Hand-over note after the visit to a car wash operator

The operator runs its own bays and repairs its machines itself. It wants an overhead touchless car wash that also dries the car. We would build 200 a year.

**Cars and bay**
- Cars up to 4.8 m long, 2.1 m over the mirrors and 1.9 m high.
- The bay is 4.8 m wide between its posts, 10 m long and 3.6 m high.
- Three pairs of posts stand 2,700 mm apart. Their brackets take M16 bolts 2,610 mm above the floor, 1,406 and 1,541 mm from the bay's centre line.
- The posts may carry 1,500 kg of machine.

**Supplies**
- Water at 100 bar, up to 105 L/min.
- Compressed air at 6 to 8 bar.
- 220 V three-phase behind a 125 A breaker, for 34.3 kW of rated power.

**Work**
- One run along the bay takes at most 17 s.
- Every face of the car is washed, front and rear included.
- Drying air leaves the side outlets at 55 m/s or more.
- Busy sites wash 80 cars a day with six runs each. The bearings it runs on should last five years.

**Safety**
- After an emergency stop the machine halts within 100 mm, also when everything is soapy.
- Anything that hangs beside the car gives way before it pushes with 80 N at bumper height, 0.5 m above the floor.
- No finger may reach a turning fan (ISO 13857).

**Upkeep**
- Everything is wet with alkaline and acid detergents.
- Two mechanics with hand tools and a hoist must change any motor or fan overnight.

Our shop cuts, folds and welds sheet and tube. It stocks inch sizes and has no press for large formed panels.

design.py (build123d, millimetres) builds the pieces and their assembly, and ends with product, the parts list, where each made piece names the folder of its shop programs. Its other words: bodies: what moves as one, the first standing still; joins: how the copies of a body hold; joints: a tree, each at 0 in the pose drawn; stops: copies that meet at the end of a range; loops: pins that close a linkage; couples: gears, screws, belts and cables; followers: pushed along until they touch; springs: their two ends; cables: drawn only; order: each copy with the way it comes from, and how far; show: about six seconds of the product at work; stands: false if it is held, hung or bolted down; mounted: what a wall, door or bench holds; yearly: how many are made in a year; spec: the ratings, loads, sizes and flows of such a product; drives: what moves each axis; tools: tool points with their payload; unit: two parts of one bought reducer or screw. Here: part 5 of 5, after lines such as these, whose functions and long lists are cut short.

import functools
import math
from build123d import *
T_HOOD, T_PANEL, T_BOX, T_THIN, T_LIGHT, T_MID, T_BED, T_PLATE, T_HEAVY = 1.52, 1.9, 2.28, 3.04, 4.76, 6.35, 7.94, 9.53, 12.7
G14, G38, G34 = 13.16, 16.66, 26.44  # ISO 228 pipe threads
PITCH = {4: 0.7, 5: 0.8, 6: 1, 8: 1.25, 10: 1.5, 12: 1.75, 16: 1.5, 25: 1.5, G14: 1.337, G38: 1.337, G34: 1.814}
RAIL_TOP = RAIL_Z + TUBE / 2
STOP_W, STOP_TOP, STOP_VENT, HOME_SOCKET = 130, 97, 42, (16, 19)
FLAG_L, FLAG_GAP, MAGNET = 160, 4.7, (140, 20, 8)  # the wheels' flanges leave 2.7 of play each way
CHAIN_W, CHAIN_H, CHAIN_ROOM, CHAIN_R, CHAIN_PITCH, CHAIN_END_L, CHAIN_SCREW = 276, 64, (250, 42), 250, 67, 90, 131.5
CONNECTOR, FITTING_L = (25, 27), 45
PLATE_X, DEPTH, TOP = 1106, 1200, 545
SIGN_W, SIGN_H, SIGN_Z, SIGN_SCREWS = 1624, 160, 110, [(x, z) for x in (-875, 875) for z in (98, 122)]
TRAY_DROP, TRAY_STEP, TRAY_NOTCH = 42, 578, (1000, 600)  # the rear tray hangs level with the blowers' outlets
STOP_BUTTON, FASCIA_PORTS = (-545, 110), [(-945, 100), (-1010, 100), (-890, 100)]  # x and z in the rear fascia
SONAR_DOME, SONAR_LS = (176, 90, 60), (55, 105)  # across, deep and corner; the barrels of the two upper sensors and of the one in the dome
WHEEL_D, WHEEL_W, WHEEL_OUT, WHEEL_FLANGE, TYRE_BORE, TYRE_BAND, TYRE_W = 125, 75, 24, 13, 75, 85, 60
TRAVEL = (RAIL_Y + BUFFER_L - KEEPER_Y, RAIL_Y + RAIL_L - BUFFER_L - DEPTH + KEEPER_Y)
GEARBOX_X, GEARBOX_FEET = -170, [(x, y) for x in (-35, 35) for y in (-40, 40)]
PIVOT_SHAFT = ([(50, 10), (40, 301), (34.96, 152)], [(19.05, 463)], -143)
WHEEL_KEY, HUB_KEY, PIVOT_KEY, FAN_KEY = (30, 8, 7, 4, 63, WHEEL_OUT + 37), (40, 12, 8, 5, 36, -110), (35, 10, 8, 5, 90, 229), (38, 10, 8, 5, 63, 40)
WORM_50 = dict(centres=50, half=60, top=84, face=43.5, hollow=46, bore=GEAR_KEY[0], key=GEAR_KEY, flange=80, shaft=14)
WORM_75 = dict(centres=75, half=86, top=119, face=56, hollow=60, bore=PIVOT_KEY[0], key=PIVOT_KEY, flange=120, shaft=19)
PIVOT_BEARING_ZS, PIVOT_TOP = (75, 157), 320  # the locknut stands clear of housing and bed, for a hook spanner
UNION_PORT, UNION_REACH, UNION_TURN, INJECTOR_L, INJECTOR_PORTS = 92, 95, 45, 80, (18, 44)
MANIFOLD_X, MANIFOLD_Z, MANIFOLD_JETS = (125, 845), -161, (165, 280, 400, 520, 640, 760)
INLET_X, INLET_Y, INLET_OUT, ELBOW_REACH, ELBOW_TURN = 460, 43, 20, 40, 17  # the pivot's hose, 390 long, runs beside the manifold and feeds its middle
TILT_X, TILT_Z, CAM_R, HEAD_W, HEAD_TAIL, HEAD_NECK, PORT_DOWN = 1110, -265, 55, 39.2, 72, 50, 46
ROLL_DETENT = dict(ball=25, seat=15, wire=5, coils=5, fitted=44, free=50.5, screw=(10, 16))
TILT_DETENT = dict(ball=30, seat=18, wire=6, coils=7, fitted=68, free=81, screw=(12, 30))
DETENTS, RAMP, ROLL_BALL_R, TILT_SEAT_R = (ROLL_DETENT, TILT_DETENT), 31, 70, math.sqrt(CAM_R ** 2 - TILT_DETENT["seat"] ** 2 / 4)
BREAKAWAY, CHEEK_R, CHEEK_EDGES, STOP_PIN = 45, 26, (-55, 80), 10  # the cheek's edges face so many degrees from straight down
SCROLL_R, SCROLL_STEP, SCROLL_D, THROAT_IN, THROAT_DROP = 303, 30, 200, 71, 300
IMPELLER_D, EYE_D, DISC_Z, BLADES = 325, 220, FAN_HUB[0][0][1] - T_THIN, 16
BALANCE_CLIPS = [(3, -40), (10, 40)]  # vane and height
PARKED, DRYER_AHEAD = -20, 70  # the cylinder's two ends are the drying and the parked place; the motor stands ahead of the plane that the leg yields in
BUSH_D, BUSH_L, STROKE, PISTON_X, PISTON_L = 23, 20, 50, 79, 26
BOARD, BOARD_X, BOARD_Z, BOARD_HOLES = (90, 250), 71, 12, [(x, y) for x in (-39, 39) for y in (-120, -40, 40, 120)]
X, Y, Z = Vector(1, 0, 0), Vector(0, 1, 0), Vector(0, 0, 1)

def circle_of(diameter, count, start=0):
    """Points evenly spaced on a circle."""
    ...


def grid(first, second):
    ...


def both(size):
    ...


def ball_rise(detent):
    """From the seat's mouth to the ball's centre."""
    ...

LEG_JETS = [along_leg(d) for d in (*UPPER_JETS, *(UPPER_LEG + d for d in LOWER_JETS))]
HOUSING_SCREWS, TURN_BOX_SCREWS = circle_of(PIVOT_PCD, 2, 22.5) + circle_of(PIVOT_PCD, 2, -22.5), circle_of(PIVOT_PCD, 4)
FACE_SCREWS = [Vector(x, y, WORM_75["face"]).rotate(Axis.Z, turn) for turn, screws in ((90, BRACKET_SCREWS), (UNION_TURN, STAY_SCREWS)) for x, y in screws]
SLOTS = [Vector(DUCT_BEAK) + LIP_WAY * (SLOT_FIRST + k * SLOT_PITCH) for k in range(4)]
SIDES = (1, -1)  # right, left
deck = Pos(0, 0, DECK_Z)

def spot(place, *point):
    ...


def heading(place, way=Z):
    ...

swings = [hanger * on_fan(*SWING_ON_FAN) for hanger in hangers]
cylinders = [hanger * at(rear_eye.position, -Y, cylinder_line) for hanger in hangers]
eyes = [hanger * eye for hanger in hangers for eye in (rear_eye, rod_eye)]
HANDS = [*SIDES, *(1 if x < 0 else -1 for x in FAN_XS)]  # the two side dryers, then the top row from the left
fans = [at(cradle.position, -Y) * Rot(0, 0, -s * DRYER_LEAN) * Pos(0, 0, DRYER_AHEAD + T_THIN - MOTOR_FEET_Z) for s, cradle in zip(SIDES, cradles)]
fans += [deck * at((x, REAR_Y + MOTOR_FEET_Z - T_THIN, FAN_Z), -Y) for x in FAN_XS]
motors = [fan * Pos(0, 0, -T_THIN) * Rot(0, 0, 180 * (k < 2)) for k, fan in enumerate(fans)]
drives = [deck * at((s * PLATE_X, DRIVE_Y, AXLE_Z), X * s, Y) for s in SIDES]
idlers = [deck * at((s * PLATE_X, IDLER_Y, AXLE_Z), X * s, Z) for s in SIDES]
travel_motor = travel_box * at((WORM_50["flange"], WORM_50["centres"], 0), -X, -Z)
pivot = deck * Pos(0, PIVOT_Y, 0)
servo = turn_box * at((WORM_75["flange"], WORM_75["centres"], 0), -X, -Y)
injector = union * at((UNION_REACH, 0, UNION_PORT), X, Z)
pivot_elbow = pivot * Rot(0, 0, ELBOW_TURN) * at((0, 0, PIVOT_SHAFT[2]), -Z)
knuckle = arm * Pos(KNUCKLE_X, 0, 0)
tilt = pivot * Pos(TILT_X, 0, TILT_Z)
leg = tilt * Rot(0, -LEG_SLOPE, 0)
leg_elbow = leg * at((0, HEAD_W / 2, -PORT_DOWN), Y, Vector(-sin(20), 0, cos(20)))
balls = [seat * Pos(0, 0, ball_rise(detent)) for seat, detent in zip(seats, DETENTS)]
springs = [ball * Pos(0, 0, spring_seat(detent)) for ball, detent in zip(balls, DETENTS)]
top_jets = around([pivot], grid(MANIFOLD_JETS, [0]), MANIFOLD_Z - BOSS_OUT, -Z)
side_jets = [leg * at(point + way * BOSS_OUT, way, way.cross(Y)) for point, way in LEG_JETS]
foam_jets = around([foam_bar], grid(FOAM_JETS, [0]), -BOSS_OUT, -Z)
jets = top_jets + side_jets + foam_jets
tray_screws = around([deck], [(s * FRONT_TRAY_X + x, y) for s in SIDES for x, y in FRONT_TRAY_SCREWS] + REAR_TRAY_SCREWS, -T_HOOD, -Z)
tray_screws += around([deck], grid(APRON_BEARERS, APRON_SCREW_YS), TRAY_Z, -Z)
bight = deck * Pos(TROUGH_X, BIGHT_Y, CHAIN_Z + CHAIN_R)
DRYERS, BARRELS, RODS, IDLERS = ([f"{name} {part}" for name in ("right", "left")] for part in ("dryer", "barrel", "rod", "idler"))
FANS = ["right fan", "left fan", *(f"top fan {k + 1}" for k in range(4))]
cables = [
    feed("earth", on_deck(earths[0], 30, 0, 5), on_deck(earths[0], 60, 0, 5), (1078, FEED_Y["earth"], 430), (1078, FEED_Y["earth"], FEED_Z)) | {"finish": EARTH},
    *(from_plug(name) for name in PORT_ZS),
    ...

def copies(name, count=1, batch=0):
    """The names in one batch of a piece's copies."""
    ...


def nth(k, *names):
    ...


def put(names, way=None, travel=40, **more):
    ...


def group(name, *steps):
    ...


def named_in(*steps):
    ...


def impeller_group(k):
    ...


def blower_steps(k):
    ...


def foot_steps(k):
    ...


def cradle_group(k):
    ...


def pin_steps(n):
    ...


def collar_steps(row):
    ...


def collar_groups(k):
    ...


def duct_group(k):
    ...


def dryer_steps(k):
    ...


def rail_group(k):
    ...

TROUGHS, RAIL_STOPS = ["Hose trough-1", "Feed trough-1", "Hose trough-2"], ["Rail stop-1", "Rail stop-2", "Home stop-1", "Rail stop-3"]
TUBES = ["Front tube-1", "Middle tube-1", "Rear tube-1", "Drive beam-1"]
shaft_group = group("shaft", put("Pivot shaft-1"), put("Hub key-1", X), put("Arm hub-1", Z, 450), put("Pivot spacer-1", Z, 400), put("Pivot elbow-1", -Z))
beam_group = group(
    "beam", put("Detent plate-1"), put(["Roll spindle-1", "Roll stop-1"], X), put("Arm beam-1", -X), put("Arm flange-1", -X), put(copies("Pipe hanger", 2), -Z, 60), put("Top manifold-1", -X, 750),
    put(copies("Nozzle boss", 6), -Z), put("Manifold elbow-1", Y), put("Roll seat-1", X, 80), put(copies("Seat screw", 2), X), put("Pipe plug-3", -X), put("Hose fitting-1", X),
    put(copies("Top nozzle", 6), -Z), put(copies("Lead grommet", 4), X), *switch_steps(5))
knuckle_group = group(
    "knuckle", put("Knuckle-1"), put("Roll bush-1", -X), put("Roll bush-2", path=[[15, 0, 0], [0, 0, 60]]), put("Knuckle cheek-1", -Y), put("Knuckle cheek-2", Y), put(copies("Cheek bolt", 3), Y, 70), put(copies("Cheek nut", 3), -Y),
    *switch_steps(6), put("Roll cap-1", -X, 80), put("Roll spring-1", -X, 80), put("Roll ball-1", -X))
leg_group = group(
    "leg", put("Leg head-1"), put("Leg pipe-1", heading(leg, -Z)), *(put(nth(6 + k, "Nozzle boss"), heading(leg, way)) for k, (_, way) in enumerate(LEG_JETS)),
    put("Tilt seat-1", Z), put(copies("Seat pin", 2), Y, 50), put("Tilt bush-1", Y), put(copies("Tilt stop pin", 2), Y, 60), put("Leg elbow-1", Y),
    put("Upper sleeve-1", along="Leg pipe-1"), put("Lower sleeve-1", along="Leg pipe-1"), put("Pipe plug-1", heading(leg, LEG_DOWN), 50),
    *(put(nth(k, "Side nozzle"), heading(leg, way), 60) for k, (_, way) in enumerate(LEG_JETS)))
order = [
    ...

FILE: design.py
    *(group(f"tray {k + 1}", put(tray), put(nth(k, "Ultrasonic sensor"), -Z), put(nth(k, "Ultrasonic nut"), Z), *[put(copies("Tray spacer", 2), Z)] * k)
      for k, tray in enumerate(("Front tray-2", "Rear tray-1"))),
    put(copies("Hose clip", 3), -Z), put(copies("Hose clip screw", 3), -Z),
    put("Front tray-1", -Z), put("@tray 1", -Z, 80), put("@tray 2", -Z, 80), put(copies("Tray screw", len(tray_screws)), -Z), put(copies("Tray spacer screw", 2), -Z, 60),

    beam_group, put("@beam", X), put(copies("Arm screw", 4), X), put("Arm hood-1", X, 1150), put(copies("Hood screw", 2), Y), put(copies("Hood screw", 2, 1), -Y),
    knuckle_group, put("@knuckle", X, 90), put("Spindle washer-1", Z, 60), put("Spindle screw-1", X, 110), put("Roll set screw-1", X, 80),
    leg_group, put("Tilt cap-1", -Z, 220), put("Tilt spring-1", -Z, 220), put("Tilt ball-1", -Z, 130), put("@leg", -Z, 100), *pin_steps(4), put("Tilt set screw-1", Z),
    group("elbow hood", put("Elbow hood-1"), put("Elbow back-1", Y)), put("@elbow hood", X, 200), put(copies("Hood screw", 2, 2), Z, 20),

    put(copies("Rail keeper", 2), -Y, 100), put(copies("Rail keeper", 2, 1), Y, 100), put(copies("Keeper bolt", 2) + copies("Keeper bolt", 2, 3), X), put(copies("Keeper bolt", 2, 1) + copies("Keeper bolt", 2, 2), -X),
    put(copies("Keeper nut", 2) + copies("Keeper nut", 2, 3), -X, 20), put(copies("Keeper nut", 2, 1) + copies("Keeper nut", 2, 2), X, 20),
    *dryer_steps(0), *dryer_steps(1),
    group("front", put("Front fascia-1"), put("Sign-1", Y), put(copies("Sign screw", 4), -Y)),
    group("rear", put("Rear fascia-1"), put(["Stop button-1", *copies("Box grommet", len(FASCIA_PORTS))], Y, 50), put("Button nut-1", -Y, 50)),
    group("vent strip", put("Vent strip-1"), put(copies("Strip nut", 3), -Z)), put("@vent strip", -Y), put(copies("Roof screw", 2), -Y),
    put("Roof-1", Z, 90), put(copies("Strip screw", 3), Z), put(copies("Roof screw", 2, 1), Y),
    put("@front", -Y, 70), put("Front cover-1", -Y), put(copies("Panel screw", 8), -Y), put("@rear", Y, 60), put("Rear cover-1", Y), put(copies("Panel screw", 8, 1), Y),
    group("valves", put("Valve box-1"), put(copies("Valve stud", 2), -Z), put("Valve sump-1", -Z), put("Drain boss-1", X), put("Drain elbow-1", X), put("Valve grommet-1", -Y),
          put("Sonar dome-1", -Z), put("Side ultrasonic sensor-1", -Z, 110), put("Ultrasonic nut-3", Z), put("Chemical valves-1", Z, 160), put(copies("Valve nut", 2), Z)),
    put("@valves", Y), put(copies("Valve box screw", 4), Y),
    rail_group(0), rail_group(1), put("@rail 1", X, 350), put("@rail 2", -X, 350),
    put("Energy chain-1", Z, 140),
]

# ---------------------------------------------------------------- bodies, joins and joints
moving = {
    "drive shaft": [*nth(0, "Centre shaft", "Shaft key", "Travel output"), *copies("Coupling pin", 6), *copies("Wheel bearing inner", 4),
                    *(name for k in (0, 1) for name in nth(k, "Coupling", "Half shaft", "Sliding coupling", "Coupling key", "Drive axle", "Axle spacer", "Axle locknut", "Wheel key", "Drive wheel", "Tyre band", "Drive tyre", "Drive washer", "Wheel bolt"))],
    "travel rotor": nth(0, "Travel rotor", "Travel input"),
    "servo rotor": nth(0, "Servo rotor", "Turn input"),
    "arm": [*named_in(shaft_group, beam_group), *copies("Pivot bearing inner", 2), *copies("Arm screw", 4), *copies("Hood screw", 4),
            *nth(0, "Pivot locknut", "Pivot key", "Slip ring rotor", "Slip ring set screw", "Turn output", "Home collar", "Home screw", "Union rotor", "Arm hood", "Spindle washer", "Spindle screw")],
    "knuckle": [name for name in named_in(knuckle_group) if "ball" not in name] + ["Elbow hood-1", "Elbow back-1", *nth(0, "Tilt spring", "Tilt cap", "Tilt set screw", "Roll set screw"), *copies("Hood screw", 2, 2), *named_in(*pin_steps(4))],
    "roll ball": ["Roll ball-1"],
    "tilt ball": ["Tilt ball-1"],
    "leg": named_in(leg_group),
    "chain": ["Energy chain-1"],
    **{fan: named_in(impeller_group(k)) + nth(k, "Fan rotor", "Impeller washer", "Impeller bolt") for k, fan in enumerate(FANS)},
}
for k in (0, 1):
    moving[IDLERS[k]] = nth(k, "Idler wheel") + copies("Wheel bearing outer", 2, 2 + k) + ["Encoder disc-1", *copies("Encoder screw", 4)] * k
    moving[BARRELS[k]], moving[RODS[k]] = nth(k, "Cylinder"), nth(k, "Piston rod")
    moving[DRYERS[k]] = [name for name in named_in(cradle_group(k), *blower_steps(k), *foot_steps(k), *pin_steps(2 * k + 1)) if name not in moving[FANS[k]]]
    moving[DRYERS[k]] += named_in(*collar_groups(k), duct_group(k), *collar_steps(k), *collar_steps(len(FANS) + k))
track = named_in(rail_group(0), rail_group(1))
bodies = {"track": track, "carriage": [name for name in named_in(*order) if name not in track and not any(name in body for body in moving.values())], **moving}

# MIG fillets on steel, TIG on the stainless arm
welds = [*grid(copies("End plate", 2), TUBES), *grid(["Pivot bed-1", *copies("Box bearer", 2)], TUBES[:2]), *grid(copies("Motor pad", 4), ["Rear tube-1"]), ("Gearbox pad-1", "Drive beam-1"),
         ("Valve bracket-1", "End plate-2"), ("Tow arm-1", "End plate-1"), *grid(copies("Clip pad", 2) + copies("Tray bearer", 2), ["Rear tube-1"]),
         *zip(copies("Nozzle boss", len(jets)), ["Top manifold-1"] * len(top_jets) + ["Leg pipe-1"] * len(side_jets) + ["Foam bar-1"] * len(foam_jets)),
         ("Manifold elbow-1", "Top manifold-1"), *grid(["Arm beam-1"], ["Arm flange-1", "Detent plate-1"]), *grid(["Roll spindle-1", "Roll stop-1"], ["Detent plate-1"]),
         *grid(copies("Pipe hanger", 2), ["Arm beam-1", "Top manifold-1"]), ("Leg pipe-1", "Leg head-1"), ("Elbow hood-1", "Elbow back-1"), ("Box flange-1", "Control box-1"),
         *grid(["Valve sump-1"], ["Valve box-1", "Drain boss-1"]), *grid(["Rail-1"], ["Bulkhead plate-1", *copies("Trough bracket", 3)]), *grid(["Rail-2"], ["Connector plate-1", *copies("Trough bracket", 3, 1)]),
         *zip(copies("Rail", 4), copies("Rail flag", 3)), *zip(copies("Rail", 4), RAIL_STOPS)]
presses = [*grid(["Pivot housing-1"], [*copies("Pivot bearing outer", 2), "Pivot seal-1"]), *grid(["Knuckle-1"], copies("Roll bush", 2)), *grid(["Tilt bush-1", *copies("Tilt stop pin", 2)], ["Leg head-1"]),
           *grid(copies("Seat pin", 2), ["Leg head-1", "Tilt seat-1"]), *grid(["Vent strip-1"], copies("Strip nut", 3)),
           *grid(["Control box-1"], copies("Standoff", len(BOARD_HOLES))), *grid(["Valve box-1"], copies("Valve stud", 2))]
for sheets, fastener in ((TROUGHS, "Trough stud"), (copies("Duct collar", 4) + copies("Outlet plate", 4), "Collar nut")):
    presses += [(sheet, name) for k, sheet in enumerate(sheets) for name in copies(fastener, 4, k)]
for k in (0, 1):
    near, far = copies("Rail", 2, k)
    welds += [(near, far), *zip((near, far, far), copies("Rail lug", 3, k))] + grid(nth(k, "End plate"), copies("Panel tab", 4, k) + copies("Roof tab", 2, k))
    welds += grid(nth(k, "Dryer hanger"), nth(k, "Outrigger", "End bracket") + copies("Cylinder lug", 2, 2 * k)) + [nth(k, "Outrigger", "Hanger foot")]
    welds += grid(nth(k, "Cradle plate", "Swing tube"), copies("Swing arm", 2, k)) + grid(nth(k, "Cradle plate"), copies("Cylinder lug", 2, 2 * k + 1))
    presses += grid(nth(k, "Swing tube"), copies("Swing bush", 2, k)) + grid(nth(k, "Axle housing"), copies("Wheel bearing outer", 2, k)) + grid(nth(k, "Idler wheel"), copies("Wheel bearing outer", 2, 2 + k))
    presses += [nth(k, "Tyre band", "Drive wheel"), *zip(nth(k, "Coupling", "Coupling", "Sliding coupling"), copies("Coupling pin", 3, k))]
for k in range(len(FANS)):
    welds += [nth(k, "Impeller hub", "Impeller disc"), *grid(nth(k, "Impeller disc", "Impeller shroud"), copies("Impeller vane", BLADES, k))]
    presses += grid(nth(k, "Inlet ring"), copies("Clinch nut", 4, k))
joins = [[*pair, "weld"] for pair in welds] + [[*pair, "press"] for pair in presses]
joins += [[clip, "Foam bar-1", "clamp"] for clip in copies("Pipe clip", 4)]
joins += [[clip, copies("Impeller vane", BLADES, k)[vane], "clamp"] for k in range(len(FANS)) for clip, (vane, _) in zip(copies("Balance clip", 2, k), BALANCE_CLIPS)]
# Every screw without a stop nut or lock washer goes in with thread locker; only those on what turns are listed
locked = [*(nth(k, "Impeller bolt", "Fan rotor") for k in range(len(FANS))), *zip(copies("Wheel bolt", 4), copies("Drive axle", 2) + copies("Idler axle", 2)),
          *zip(copies("Swing bolt", 4), copies("Swing pin", 2) * 2), ("Spindle screw-1", "Roll spindle-1")]
# Anaerobic sealant seals these pipe threads, and keeps each jet and elbow as it was aimed
sealed = [*zip(copies("Top nozzle", 6) + copies("Side nozzle", len(side_jets)) + copies("Foam nozzle", 4), copies("Nozzle boss", len(jets))),
          *grid(["Union rotor-1", "Pivot elbow-1"], ["Pivot shaft-1"]), ("Leg elbow-1", "Leg head-1"), ("Drain elbow-1", "Drain boss-1"), ("Injector-1", "Union body-1"),
          *zip(copies("Pipe plug", 3), ("Leg pipe-1", "Foam bar-1", "Top manifold-1"))]
joins += [[*pair, "glue"] for pair in locked + sealed]
joins += [[*pair, "glue"] for pair in zip(copies("Rail magnet", 3), copies("Rail", 3))]  # potted in epoxy, which fills the flag's window
joins += [["Upper sleeve-1", "Lower sleeve-1", "glue"]]  # contact adhesive on the mitre


def joint(name, kind, on, moves, place, axis, limits=None, **more):
    return {"name": name, "type": kind, "on": on, "moves": moves, "at": list(place.position), "axis": list(axis)} | ({"range": list(limits)} if limits else {}) | more


BALLS = ("roll ball", "tilt ball")
BALL_LIFTS = [detent["ball"] / 2 - ball_rise(detent) + sunk for detent, sunk in zip(DETENTS, (0, CAM_R - TILT_SEAT_R))]
WASHING, ROLLING = dict.fromkeys(DRYERS, PARKED), math.degrees(2 / WHEEL_D)  # the PLC lets the arm wash only while both dryers' reeds report them parked
joints = [
    joint("travel", "slide", "track", "carriage", deck * Pos(0, DEPTH / 2, RAIL_TOP), Y, TRAVEL),
    joint("chain", "slide", "track", "chain", bight * Pos(0, 0, -CHAIN_R), Y, [end / 2 for end in TRAVEL], lifts_off=True),
    joint("drive shaft", "hinge", "carriage", "drive shaft", drives[0] * Pos(0, 0, WHEEL_OUT + WHEEL_W / 2), -X),
    joint("travel rotor", "hinge", "carriage", "travel rotor", travel_motor, Y),
    joint("arm turn", "hinge", "carriage", "arm", pivot * Pos(0, 0, PIVOT_BEARING_ZS[0]), Z),
    joint("servo rotor", "hinge", "carriage", "servo rotor", servo, X),
    joint("breakaway roll", "hinge", "arm", "knuckle", knuckle, X, both(BREAKAWAY), after=WASHING, holds_by=["Roll ball-1", "Roll seat-1"]),
    joint("breakaway tilt", "hinge", "knuckle", "leg", tilt, -Y, both(BREAKAWAY), holds_by=["Tilt ball-1", "Tilt seat-1"]),
    *(joint(name, "slide", "knuckle", name, place, heading(place), (0, lift + 0.5)) for name, place, lift in zip(BALLS, balls, BALL_LIFTS)),
]
for k, s in enumerate(SIDES):
    joints += [joint(IDLERS[k], "hinge", "carriage", IDLERS[k], idlers[k] * Pos(0, 0, WHEEL_OUT + WHEEL_W / 2), -X),
               joint(DRYERS[k], "hinge", "carriage", DRYERS[k], swings[k], Y * s, (PARKED, 0)),
               joint(BARRELS[k], "hinge", "carriage", BARRELS[k], cylinders[k], Y * s),
               joint(RODS[k], "slide", BARRELS[k], RODS[k], cylinders[k] * Pos(PISTON_X + PISTON_L / 2, 0, 0), heading(cylinders[k], X), (0, STROKE))]
joints += [joint(fan, "hinge", DRYERS[k] if k < 2 else "carriage", fan, motors[k], Y * HANDS[k]) for k, fan in enumerate(FANS)]

# ---------------------------------------------------------------- pieces
STEEL, SHEET, GALVANISED, C45, STAINLESS = "mild steel S235", "steel DC01", "galvanised steel DX51D", "steel C45", "stainless steel 304"
GREY, DARK, WHITE, BLACK, ZINC, BRIGHT, MOTOR_BLUE = "#474d56 paint", "#26272b paint", "#ececf2 paint", "black paint", "zinc steel", "stainless steel", "#33506f paint"


def made(material, finish, *names):
    return {name: {"folder": name.lower().replace(" ", "_"), "material": material, "finish": finish} for name in names}


def standard(size, *names):
    return {name: {"bought": size, "material": STAINLESS, "finish": BRIGHT} for name in names}


def bought(what, material, finish, grams=None, threads=()):
    return {"bought": what, "material": material, "finish": finish} | ({"grams": grams} if grams else {}) | ({"threads": list(threads)} if threads else {})


def female(d, starts, way, depth, pitch=None):
    return [{"male": False, "d": d, "pitch": pitch or PITCH[d], "from": list(Vector(p)), "to": list(Vector(p) + way * depth)} for p in starts]


def male(d, start, end, pitch=None):
    return [{"male": True, "d": d, "pitch": pitch or PITCH[d], "from": [0, 0, start], "to": [0, 0, end]}]


def flow(of, bar, inlet, outlet, bore):
    return {"of": of, "bar": bar, "in": list(inlet), "out": list(outlet), "bore": bore}


def worm_threads(size, screw, pcd):
    return female(screw, [(size["flange"], size["centres"] + y, z) for y, z in circle_of(pcd, 4, 45)], -X, 12)


ALLOY, HARD, RUBBER, MIDDLE = "aluminium A380", "bearing steel 100Cr6", "rubber EPDM", [(0, 0)]
FAN_MOTOR, TRAVEL_MOTOR = "three-phase motor IEC 132S B35, 2 poles, 220 V 5.5 kW, IP55", "three-phase brake motor IEC 71 B5, 4 poles, 220 V 0.37 kW, spring-applied brake 4 N m, IP55"
SERVO, CYLINDER = "servo motor 80 flange, 220 V 0.75 kW, 2.39 N m, with encoder, IP65", "air cylinder ISO 15552 63 x 50 with bushed eyes, restrictors, pilot check valves and two reed switches"
TRAVEL_BOX, TURN_BOX = "worm gearbox NMRV050 20:1, 1 inch hollow output", "worm gearbox NMRV075 100:1, 35 mm hollow output"
UNION, SLIP_RING = "rotary union G3/4, 250 bar, carbide faces", "sealed through-bore slip ring 50 x 99, stainless, 6 ways, 24 V 2 A, IP66 and IP67"
BALL_BEARING, TAPER_BEARING = "ball bearing 6206-2RS", "taper roller bearing 32008"
TYRE = "press-on tyre 125/60-75, polyurethane 80 Shore A on a steel band bored H7, siped for wet floors"
pieces = {
    **made(STEEL, ZINC, "Rail", "Rail stop", "Home stop", "Rail lug", "Rail flag", "Trough bracket", "Connector plate", "Bulkhead plate", "Clamp ring", "Nut strip", "Encoder disc", "Gearbox ring", "Home collar"),
    **made(GALVANISED, ZINC, "Hose trough", "Feed trough", "Duct collar"),
    **made(STEEL, DARK, "End plate", "Front tube", "Middle tube", "Rear tube", "Drive beam", "Gearbox pad", "Pivot bed", "Motor pad", "Box bearer", "Panel tab", "Roof tab", "Valve bracket", "Clip pad", "Tow arm",
           "Tray bearer"),
    **made(STEEL, GREY, "Hanger foot", "Outrigger", "Dryer hanger", "End bracket", "Cradle plate", "Swing arm", "Swing tube", "Cylinder lug"),
    **made(STEEL, BLACK, "Impeller hub", "Impeller disc", "Impeller vane", "Impeller shroud", "Back disc"),
    **made("structural steel S355", GREY, "Rail keeper"),
    **made(STAINLESS, GREY, "Arm hood", "Elbow hood", "Elbow back"),
    **made(GALVANISED, GREY, "Front fascia", "Rear fascia"),
    **made(GALVANISED, DARK, "Front tray", "Rear tray", "Outlet plate"),
    **made(SHEET, DARK, "Valve box", "Valve sump", "Sonar dome"),
    **made(STEEL, DARK, "Drain boss"),
    **made("ASA", "#585b5e plastic", "Home cowl"),
    **made(GALVANISED, WHITE, "Front cover", "Rear cover", "Vent strip", "Roof"),
    **made(SHEET, "light grey paint", "Control box", "Box cover"),
    **made(STEEL, "light grey paint", "Box flange"),
    **made(SHEET, "#c8141e paint", "Inlet ring"),
    **made(C45, ZINC, "Centre shaft", "Half shaft", "Coupling", "Sliding coupling", "Drive wheel", "Drive axle", "Axle spacer", "Idler axle", "Axle housing", "Pivot housing"),
    **made(STAINLESS, BRIGHT, "Pivot shaft", "Pivot spacer", "Arm hub", "Arm flange", "Arm beam", "Pipe hanger", "Detent plate", "Roll spindle", "Top manifold", "Knuckle", "Knuckle cheek",
           "Leg head", "Leg pipe", "Foam bar", "Swing pin", "Switch bracket", "Union stay", "Roll stop", "Nozzle boss", "Roll cap", "Tilt cap", "Lip strap"),
    **made("stainless steel 420", BRIGHT, "Roll seat", "Tilt seat"),
    **made("spring steel", ZINC, "Roll spring", "Tilt spring"),
    **made("acetal (POM)", "#d9d9d2 plastic", "Idler wheel"),
    **made("HDPE", "#d9d9d2 plastic", "Glide bar"),
    **made("HDPE", "#16161a plastic", "Right scroll", "Left scroll"),
    **made("HDPE", "#d21a24 plastic", "Right duct", "Left duct"),
    **made("foam", "#2f8ccb plastic", "Upper sleeve", "Lower sleeve"),
    **made("foam", "black rubber", "Box gasket"),
    **made("FR4", "green", "Sensor board"),

    **standard("ISO4017 M8x20", "Travel motor bolt", "Swing bolt"),
    **standard("ISO4017 M8x65", "Cheek bolt"),
    **standard("ISO4017 M10x35", "Keeper bolt"),
    **standard("ISO4017 M12x25", "Wheel bolt", "Impeller bolt", "Buffer bolt"),
    **standard("ISO4017 M12x35", "Flange bolt", "Hanger bolt"),
    **standard("ISO4762 M4x50", "Slip ring screw"),
    **standard("ISO4762 M6x20", "Servo screw"),
    **standard("ISO4762 M5x20", "Air valve screw"),
    **standard("ISO4762 M5x25", "Home sensor screw"),
    **standard("ISO4762 M6x40", "Tow screw"),
    **standard("ISO4762 M6x60", "Clip screw"),
    **standard("ISO4762 M8x20", "Housing screw"),
    **standard("ISO4762 M8x25", "Gearbox screw", "Arm screw", "Home screw", "Pivot screw"),
    **standard("ISO4762 M8x30", "Feed screw"),
    **standard("ISO4762 M8x50", "Turn gearbox screw"),
    **standard("ISO4762 M10x40", "Foot screw"),
    **standard("ISO4762 M12x25", "Spindle screw"),
    **standard("ISO7380 M3x8", "Board screw"),
    **standard("ISO7380 M5x8", "Strip screw"),
    **standard("ISO7380 M5x10", "Hood screw", "Guard screw", "Tray screw", "Hose clip screw"),
    **standard("ISO7380 M5x12", "Box cover screw"),
    **standard("ISO7380 M5x16", "Encoder screw"),
    **standard("ISO7380 M5x50", "Tray spacer screw"),
    **standard("ISO7380 M6x10", "Panel screw", "Roof screw", "Sign screw", "Box screw", "Valve box screw"),
    **standard("ISO7380 M6x12", "Bracket screw"),
    **standard("ISO7380 M6x16", "Glide screw", "Supply bolt"),
    **standard("ISO7380 M8x16", "Ring screw", "Duct screw", "Earth screw"),
    **standard("TAPPING 4.2x9.5", "Strap screw"),
    **standard("TAPPING 4.2x19", "Cowl screw"),
    **standard("ISO10642 M4x12", "Nut strip screw"),
    **standard("ISO10642 M6x16", "Seat screw"),
    **standard("ISO4026 M{}x{}".format(*ROLL_DETENT["screw"]), "Roll set screw"),
    **standard("ISO4026 M{}x{}".format(*TILT_DETENT["screw"]), "Tilt set screw"),
    **standard("ISO4026 M5x8", "Slip ring set screw"),
    **standard("ISO7040 M6", "Trough nut", "Valve nut"),
    **standard("ISO7040 M8", "Cheek nut"),
    **standard("ISO7040 M10", "Foot nut", "Keeper nut"),
    **standard("ISO7040 M12", "Hanger nut"),
    **standard("ISO4032 M20", "Idler nut"),
    **standard("ISO2338 10x50", "Tilt stop pin"),
    **standard("DIN6799 12", "Pin clip"),
    **{name: bought(f"BALL {detent['ball']}", "stainless steel 420", BRIGHT) for name, detent in zip(("Roll ball", "Tilt ball"), DETENTS)},
    **standard("CLINCH M5", "Clinch nut", "Strip nut"),
    **standard("STUD M6x20", "Valve stud"),
    **standard("STUD M6x25", "Trough stud"),
    "Collar nut": bought("self-clinching nut M8 for 2.3 mm sheet", STAINLESS, BRIGHT, threads=female(8, [(0, 0, 5.5)], -Z, 7.7)),
    **standard(f"STANDOFF M3x{BOARD_Z}", "Standoff"),
    **dict.fromkeys(("Drive washer", "Impeller washer", "Spindle washer"), bought("washer DIN 440 M12", STAINLESS, BRIGHT)),
    "Swing washer": bought("washer DIN 440 M8", STAINLESS, BRIGHT),
    "Trough washer": bought("thick washer DIN 7349 M6", STAINLESS, BRIGHT),
    "Duct washer": bought("washer DIN 9021 M8", STAINLESS, BRIGHT),
    "Idler washer": bought("washer DIN 9021 M12", STAINLESS, BRIGHT),
    **{name: bought(f"parallel key DIN 6885 A {key[1]} x {key[2]} x {key[4]}", STAINLESS, BRIGHT)
       for name, key in (("Wheel key", WHEEL_KEY), ("Hub key", HUB_KEY), ("Pivot key", PIVOT_KEY))},
    "Shaft key": bought("parallel key ANSI B17.1 1/4 x 1/4 x 2 1/2 inch, round ends", STAINLESS, BRIGHT),
    "Coupling key": bought("parallel key ANSI B17.1 1/4 x 1/4 x 1 1/4 inch, round ends", STAINLESS, BRIGHT),
    "Seat pin": bought("spring pin ISO 8752 6 x 36", "stainless spring steel 301", BRIGHT),
    "Balance clip": bought("balancing clip for 2.3 mm vanes, 1 to 5 g", "spring steel", ZINC),
    "Coupling pin": bought("spring pin ISO 8752 8 x 40", "stainless spring steel 301", BRIGHT),
    "Clevis pin": bought("grooved clevis pin 16 x 60", STAINLESS, BRIGHT),
    "Axle locknut": bought("self-locking shaft nut KM6 M30 x 1.5", C45, ZINC, threads=female(30, MIDDLE, Z, 7, 1.5)),
    "Pivot locknut": bought("self-locking shaft nut KM8 M40 x 1.5", C45, ZINC, threads=female(40, MIDDLE, Z, 9, 1.5)),
    **dict.fromkeys(("Sensor back nut", "Sensor front nut"), bought("thin nut M12 x 1", STAINLESS, BRIGHT, threads=female(12, MIDDLE, Z, 4, 1))),
    "Ultrasonic nut": bought("thin nut M30 x 1.5", "PA6", "black plastic", threads=female(30, MIDDLE, Z, 5, 1.5)),
    "Button nut": bought("panel nut M22 x 1", "PA6", "black plastic", threads=female(22, MIDDLE, Z, 5, 1)),
    "Swing bush": bought("flanged plain bush 20 x 23 x 21.5, PTFE lined", "phosphor bronze", "bronze"),
    "Roll bush": bought("flanged plain bush 30 x 34 x 16, PTFE lined", "phosphor bronze", "bronze"),
    "Tilt bush": bought("plain bush 16 x 18 x 35", "phosphor bronze", "bronze"),
    "Wheel bearing inner": bought(BALL_BEARING, HARD, "steel", 65),
    "Wheel bearing outer": bought(BALL_BEARING, HARD, "steel", 135),
    "Pivot bearing inner": bought(TAPER_BEARING, HARD, "steel", 180),
    "Pivot bearing outer": bought(TAPER_BEARING, HARD, "steel", 95),
    "Pivot seal": bought("shaft seal 50 x 68 x 8", "rubber NBR", "black rubber"),
    "Buffer": bought("cellular polyurethane buffer 70 x 32 x 50 with M12 insert", "TPU", "black rubber", 110, female(12, MIDDLE, Z, 20)),
    "Tyre band": bought(TYRE, STEEL, "steel", 590),
    "Drive tyre": bought(TYRE, "TPU", "#c9c5b4 rubber", 470),
    "Hanger grommet": bought("grommet 32 x 40 x 6", RUBBER, "black rubber"),
    "Hose grommet": bought("grommet 32 x 40 x 10", RUBBER, "black rubber"),
    "Valve grommet": bought("grommet 22 x 30 x 2", RUBBER, "black rubber"),
    "Lead grommet": bought("grommet 6 x 13 x 10", RUBBER, "black rubber"),
    "Box grommet": bought("sealing grommet M25, IP67", RUBBER, "black rubber"),
    "Signal grommet": bought("sealing grommet M20, IP67", RUBBER, "black rubber"),
    "Cover spacer": bought("spacer sleeve 5.3 x 8 x 4", STAINLESS, BRIGHT),
    "Tray spacer": bought(f"spacer sleeve 5.3 x 12 x {TRAY_DROP}", STAINLESS, BRIGHT),
    "Entry grommet": bought("cable entry grommet, 14 ways, IP65", RUBBER, "black rubber"),

    "Fan motor": bought(FAN_MOTOR, ALLOY, MOTOR_BLUE, 31000),
    "Fan rotor": bought(FAN_MOTOR, C45, "steel", 13000, female(12, [(0, 0, 80)], -Z, 28)),
    "Inlet guard": bought("wire fan guard for 250 mm inlets, gaps of 8 mm at most", STAINLESS, "chrome"),
    "Travel motor": bought(TRAVEL_MOTOR, ALLOY, MOTOR_BLUE, 6400),
    "Travel rotor": bought(TRAVEL_MOTOR, C45, "steel", 1900),
    "Servo": bought(SERVO, ALLOY, BLACK, 2100),
    "Servo rotor": bought(SERVO, C45, "steel", 800),
    "Travel gearbox": bought(TRAVEL_BOX, ALLOY, "aluminium", 2100, worm_threads(WORM_50, 8, 130) + female(8, [(x, -WORM_50["half"], z) for z, x in GEARBOX_FEET], Y, 18)),
    "Travel output": bought(TRAVEL_BOX, "cast iron", "steel", 900),
    "Travel input": bought(TRAVEL_BOX, "case-hardening steel 16MnCr5", "steel", 500),
    "Turn gearbox": bought(TURN_BOX, ALLOY, "aluminium", 5200, worm_threads(WORM_75, 6, 90) + female(6, FACE_SCREWS, -Z, 12) + female(8, [(x, y, -WORM_75["face"]) for x, y in TURN_BOX_SCREWS], Z, 16)),
    "Turn output": bought(TURN_BOX, "cast iron", "steel", 2800),
    "Turn input": bought(TURN_BOX, "case-hardening steel 16MnCr5", "steel", 1000),
    "Cylinder": bought(CYLINDER, "aluminium 6063-T6", "aluminium", 1700),
    "Piston rod": bought(CYLINDER, STAINLESS, BRIGHT, 850),

    "Union rotor": bought(UNION, STAINLESS, BRIGHT, 350, male(G34, 0, -14)),
    "Union body": bought(UNION, STAINLESS, BRIGHT, 1600, female(G34, [(UNION_REACH, 0, UNION_PORT)], -X, 16)),
    "Injector": bought("twin chemical injector G3/4 with check valves, 250 bar", STAINLESS, BRIGHT, threads=male(G34, 0, -14)),
    "Hose fitting": bought("hose fitting G3/4 with bonded seal, 250 bar", STAINLESS, BRIGHT, threads=male(G34, 0, -14)),
    "Pivot elbow": bought("hose elbow G3/4, 250 bar", STAINLESS, BRIGHT, threads=male(G34, 0, -G34 / 2)),
    "Manifold elbow": bought("weld-on hose elbow DN 16, 250 bar", STAINLESS, BRIGHT),
    "Leg elbow": bought("hose elbow G3/8, 250 bar", STAINLESS, BRIGHT, threads=male(G38, 0, -G38 / 2)),
    "Drain elbow": bought("drain elbow G3/8 with a screw cap", "PVC", "black plastic", threads=male(G38, 0, -G38 / 2)),
    "Pipe plug": bought("screw plug DIN 908 G3/4", STAINLESS, BRIGHT, threads=male(G34, 0, -14)),
    "Top nozzle": bought("fan-jet nozzle G1/4 4005, 11.4 L/min at 100 bar", "stainless steel 420", BRIGHT, threads=male(G14, 0, -12)),
    "Side nozzle": bought("fan-jet nozzle G1/4 65015, 3.4 L/min at 100 bar", "stainless steel 420", BRIGHT, threads=male(G14, 0, -12)),
    "Foam nozzle": bought("foam nozzle G1/4", STAINLESS, BRIGHT, threads=male(G14, 0, -12)),
    "Pipe clip": bought("pipe clip DIN 3015 for 1 inch pipe", "PP", "#1f6b55 plastic"),
    "Hose clip": bought("rubber-lined P-clip DIN 3016, 22 mm", STAINLESS, BRIGHT),
    "Feed clamp": bought("strain-relief clamp for 15 lines", "PP", "black plastic"),
    "Tow clamp": bought("strain-relief clamp for 16 lines", "PP", "black plastic"),
    "Energy chain": bought("gliding energy chain 250 x 42, radius 250, 72 links of 67", "PA6-GF30", "black plastic"),
    "Chain end": bought("end bracket for an energy chain 250 x 42, with M6 inserts", "PA6-GF30", "black plastic",
                        threads=female(6, [(x, -CHAIN_END_L / 2, 0) for x in both(CHAIN_SCREW)], Y, 16) + female(6, [(x, 0, -CHAIN_H / 2) for x in both(CHAIN_SCREW)], Z, 16)),
    "Supply connector": bought("panel connector M23, 630 V 30 A power or 19-way signal insert to suit its cable, keyed, IP67", "brass CW617N", "nickel", 90, male(CONNECTOR[0], 0, -14)),
    "Home connector": bought("panel connector M12, 4 ways, keyed, M16 x 1.5 rear thread, IP67", "brass CW617N", "nickel", 30, male(HOME_SOCKET[0], 0, -14)),
    "Water bulkhead": bought("bulkhead hose union G3/4, 250 bar", STAINLESS, BRIGHT, threads=male(G34, 0, -14)),
    "Chemical bulkhead": bought("bulkhead union G3/4 for four 6 mm tubes", "PP", "black plastic", threads=male(G34, 0, -14)),
    "Air bulkhead": bought("push-in bulkhead union G1/4 for 10 mm tube", "brass CW617N", "nickel", threads=male(G14, 0, -14)),
    "Chemical valves": bought("manifold of four solenoid and check valves, 24 V 8 W, IP65", STAINLESS, "black plastic", 3200),
    "Air valves": bought("island of two 5/3 closed-centre air valves, 24 V 3 W, IP65", "aluminium 6061-T6", "aluminium", 700),

    "Sign": bought("LED matrix sign 1600 x 160, 24 V 30 W, IP65", "aluminium 6063-T6", "#1f1f1f plastic", 7500, female(6, [(x, T_PANEL, z - SIGN_Z) for x, z in SIGN_SCREWS], Y, 10)),
    "Slip ring stator": bought(SLIP_RING, STAINLESS, BRIGHT, 900),
    "Slip ring rotor": bought(SLIP_RING, STAINLESS, BRIGHT, 400, female(5, [(-25, 0, -7)], -X, 8)),
    "Proximity sensor": bought("inductive sensor M12 x 1, range 4 mm, 24 V PNP with make and break outputs, IP67", STAINLESS, BRIGHT, 25, male(12, 0, -38, 1)),
    "Rail sensor": bought("magnetic sensor M12 x 1, 24 V PNP normally closed, IP67", STAINLESS, BRIGHT, 25, male(12, 0, -38, 1)),
    "Rail magnet": {"bought": "ferrite bar magnet {} x {} x {}".format(*MAGNET), "finish": "black plastic", "grams": 110},

    **{name: bought(f"ultrasonic sensor M30 x {length}, 3 m, 24 V, IP68", "PBT-GF30", "black plastic", 150, male(30, 0, length, 1.5))
       for name, length in zip(("Ultrasonic sensor", "Side ultrasonic sensor"), SONAR_LS)},
    "Home sensor": bought("photoelectric sensor with background suppression, 20 to 300 mm, 24 V PNP, IP67", "PBT-GF30", "#b8babd plastic", 250),
    "Stop button": bought("emergency stop button 22 mm, two break contacts, IP66", "PC", "red plastic", 60, male(22, 0, -40, 1)),
    "Earth lock washer": bought("toothed lock washer DIN 6798 A M8", STAINLESS, BRIGHT),
    "Earth terminal": bought("ring terminal 16 mm2, M8", "copper", "tin"),
}

product = {
    "name": "Overhead touchless car wash with side dryers",
    "yearly": 200,
    "pieces": pieces,
    "bodies": bodies,
    "joins": joins,
    "joints": joints,
    "stops": [{"joint": "travel", "at": TRAVEL[0], "between": ["Rail keeper-1", "Buffer-1"]}, {"joint": "travel", "at": TRAVEL[1], "between": ["Rail keeper-4", "Buffer-2"]},
              *({"joint": "breakaway roll", "at": end, "between": ["Roll stop-1", "Knuckle-1"]} for end in both(BREAKAWAY)),
              *({"joint": "breakaway tilt", "at": end, "between": [pin, "Knuckle cheek-1"]} for end, pin in zip(both(BREAKAWAY), copies("Tilt stop pin", 2)))],
    "loops": [{"between": [RODS[k], DRYERS[k]], "at": list(eyes[2 * k + 1].position), "axis": list(Y)} for k in (0, 1)],
    "couples": [
        {"follows": "drive shaft", "drive": "travel", "ratio": ROLLING, "between": ["Drive tyre-1", "Rail-1"], "friction": True},
        {"follows": "chain", "drive": "travel", "ratio": 0.5, "cable": True},
        *({"follows": IDLERS[k], "drive": "travel", "ratio": ROLLING, "between": nth(k, "Idler wheel") + nth(2 * k, "Rail"), "friction": True} for k in (0, 1)),
        {"follows": "travel rotor", "drive": "drive shaft", "ratio": 20, "between": nth(0, "Travel input", "Travel output"), "unit": True},
        {"follows": "servo rotor", "drive": "arm turn", "ratio": 100, "between": nth(0, "Turn input", "Turn output"), "unit": True}],
    "followers": [{"joint": "roll ball", "between": ["Roll ball-1", "Roll seat-1"], "toward": -1}, {"joint": "tilt ball", "between": ["Tilt ball-1", "Tilt seat-1"], "toward": -1}],
    "springs": [{"copy": name, "from": [ball, list(place.position)], "to": ["knuckle", list(spot(place, 0, 0, detent["fitted"]))]}
                for name, ball, place, detent in zip(nth(0, "Roll spring", "Tilt spring"), BALLS, springs, DETENTS)],
    # Travel: 2.52 N m x 20 x 0.78 on wheels of 125, against 300 N of drag; the tyres carry 5.4 kN and grip 1350 N on soapy rails.
    # Arm: 2.39 N m x 100 x 0.58. Swing: 63 mm bore at 6 and 8 bar on a lever of 140.
    "drives": [
        {"joint": "travel", "by": nth(0, "Travel motor", "Travel rotor"), "rated": 630, "peak": 950, "speed": 458, "brake": True},
        {"joint": "arm turn", "by": nth(0, "Servo", "Servo rotor"), "rated": 138, "peak": 300, "speed": 48, "brake": False},
        *({"joint": DRYERS[k], "by": nth(k, "Cylinder", "Piston rod"), "rated": 250, "peak": 335, "speed": 7, "brake": False} for k in (0, 1)),
        *({"joint": fan, "by": nth(k, "Fan motor", "Fan rotor"), "rated": 18, "peak": 40, "speed": 17400, "brake": False} for k, fan in enumerate(FANS))],
    "tools": [{"on": "Leg pipe-1", "at": list(spot(leg, *LEG_JETS[4][0])), "payload_kg": 1.5}],  # the water in the arm
    "cables": cables,
    "order": order,
    "show": [
        {"move": WASHING, "seconds": 0.8},
        {"move": {"travel": 3110}, "seconds": 1.8},
        {"move": {"arm turn": 180}, "seconds": 1.1},
        {"move": {"travel": 0}, "seconds": 1.8},
        {"move": {"arm turn": 360}, "seconds": 1.1},
        {"move": dict.fromkeys(DRYERS, 0) | dict.fromkeys(FANS, 720), "seconds": 0.8},
        {"move": dict.fromkeys(FANS, 2160) | {"travel": 4800}, "seconds": 2},
        {"move": dict.fromkeys(FANS, 3600) | {"travel": 0}, "seconds": 2}],
    "stands": False,
    "mounted": copies("Rail lug", 6),
    # The water's pump and valve stand in the bay. The loads are the jets' reactions and the pump's pressure.
    "spec": {"grams": 1235000, "volts": 220, "watts": 34300, "loads": [
        {"on": "Top manifold-1", "newtons": 156, "way": list(Z), "at": list(spot(pivot, sum(MANIFOLD_X) / 2, 0, MANIFOLD_Z))},
        {"on": "Leg pipe-1", "newtons": 63, "way": list(X), "at": list(spot(leg, *LEG_JETS[4][0]))},
        *({"in": name, "bar": 100} for name in nth(0, "Pivot shaft", "Top manifold", "Leg pipe"))], "flows": [
        flow("water", 100, spot(injector, 0, 0, INJECTOR_L - 5), spot(pivot_elbow, ELBOW_REACH - 5, 0, PIVOT_SHAFT[2] - MANIFOLD_Z), 15),
        flow("water", 100, spot(pivot, INLET_X - ELBOW_REACH + 5, INLET_Y, MANIFOLD_Z), spot(pivot, MANIFOLD_X[1] + 25, 0, MANIFOLD_Z), 13),
        flow("water", 100, spot(leg_elbow, 25, 0, 26), spot(leg, *LEG_JETS[-1][0]), 9),
        flow("air", 0.03, spot(fans[0], 40, 0, SCROLL_D - 40), spot(fans[0], SLOTS[0].X + 15, SLOTS[0].Y, SCROLL_D / 2), 15)]},
}
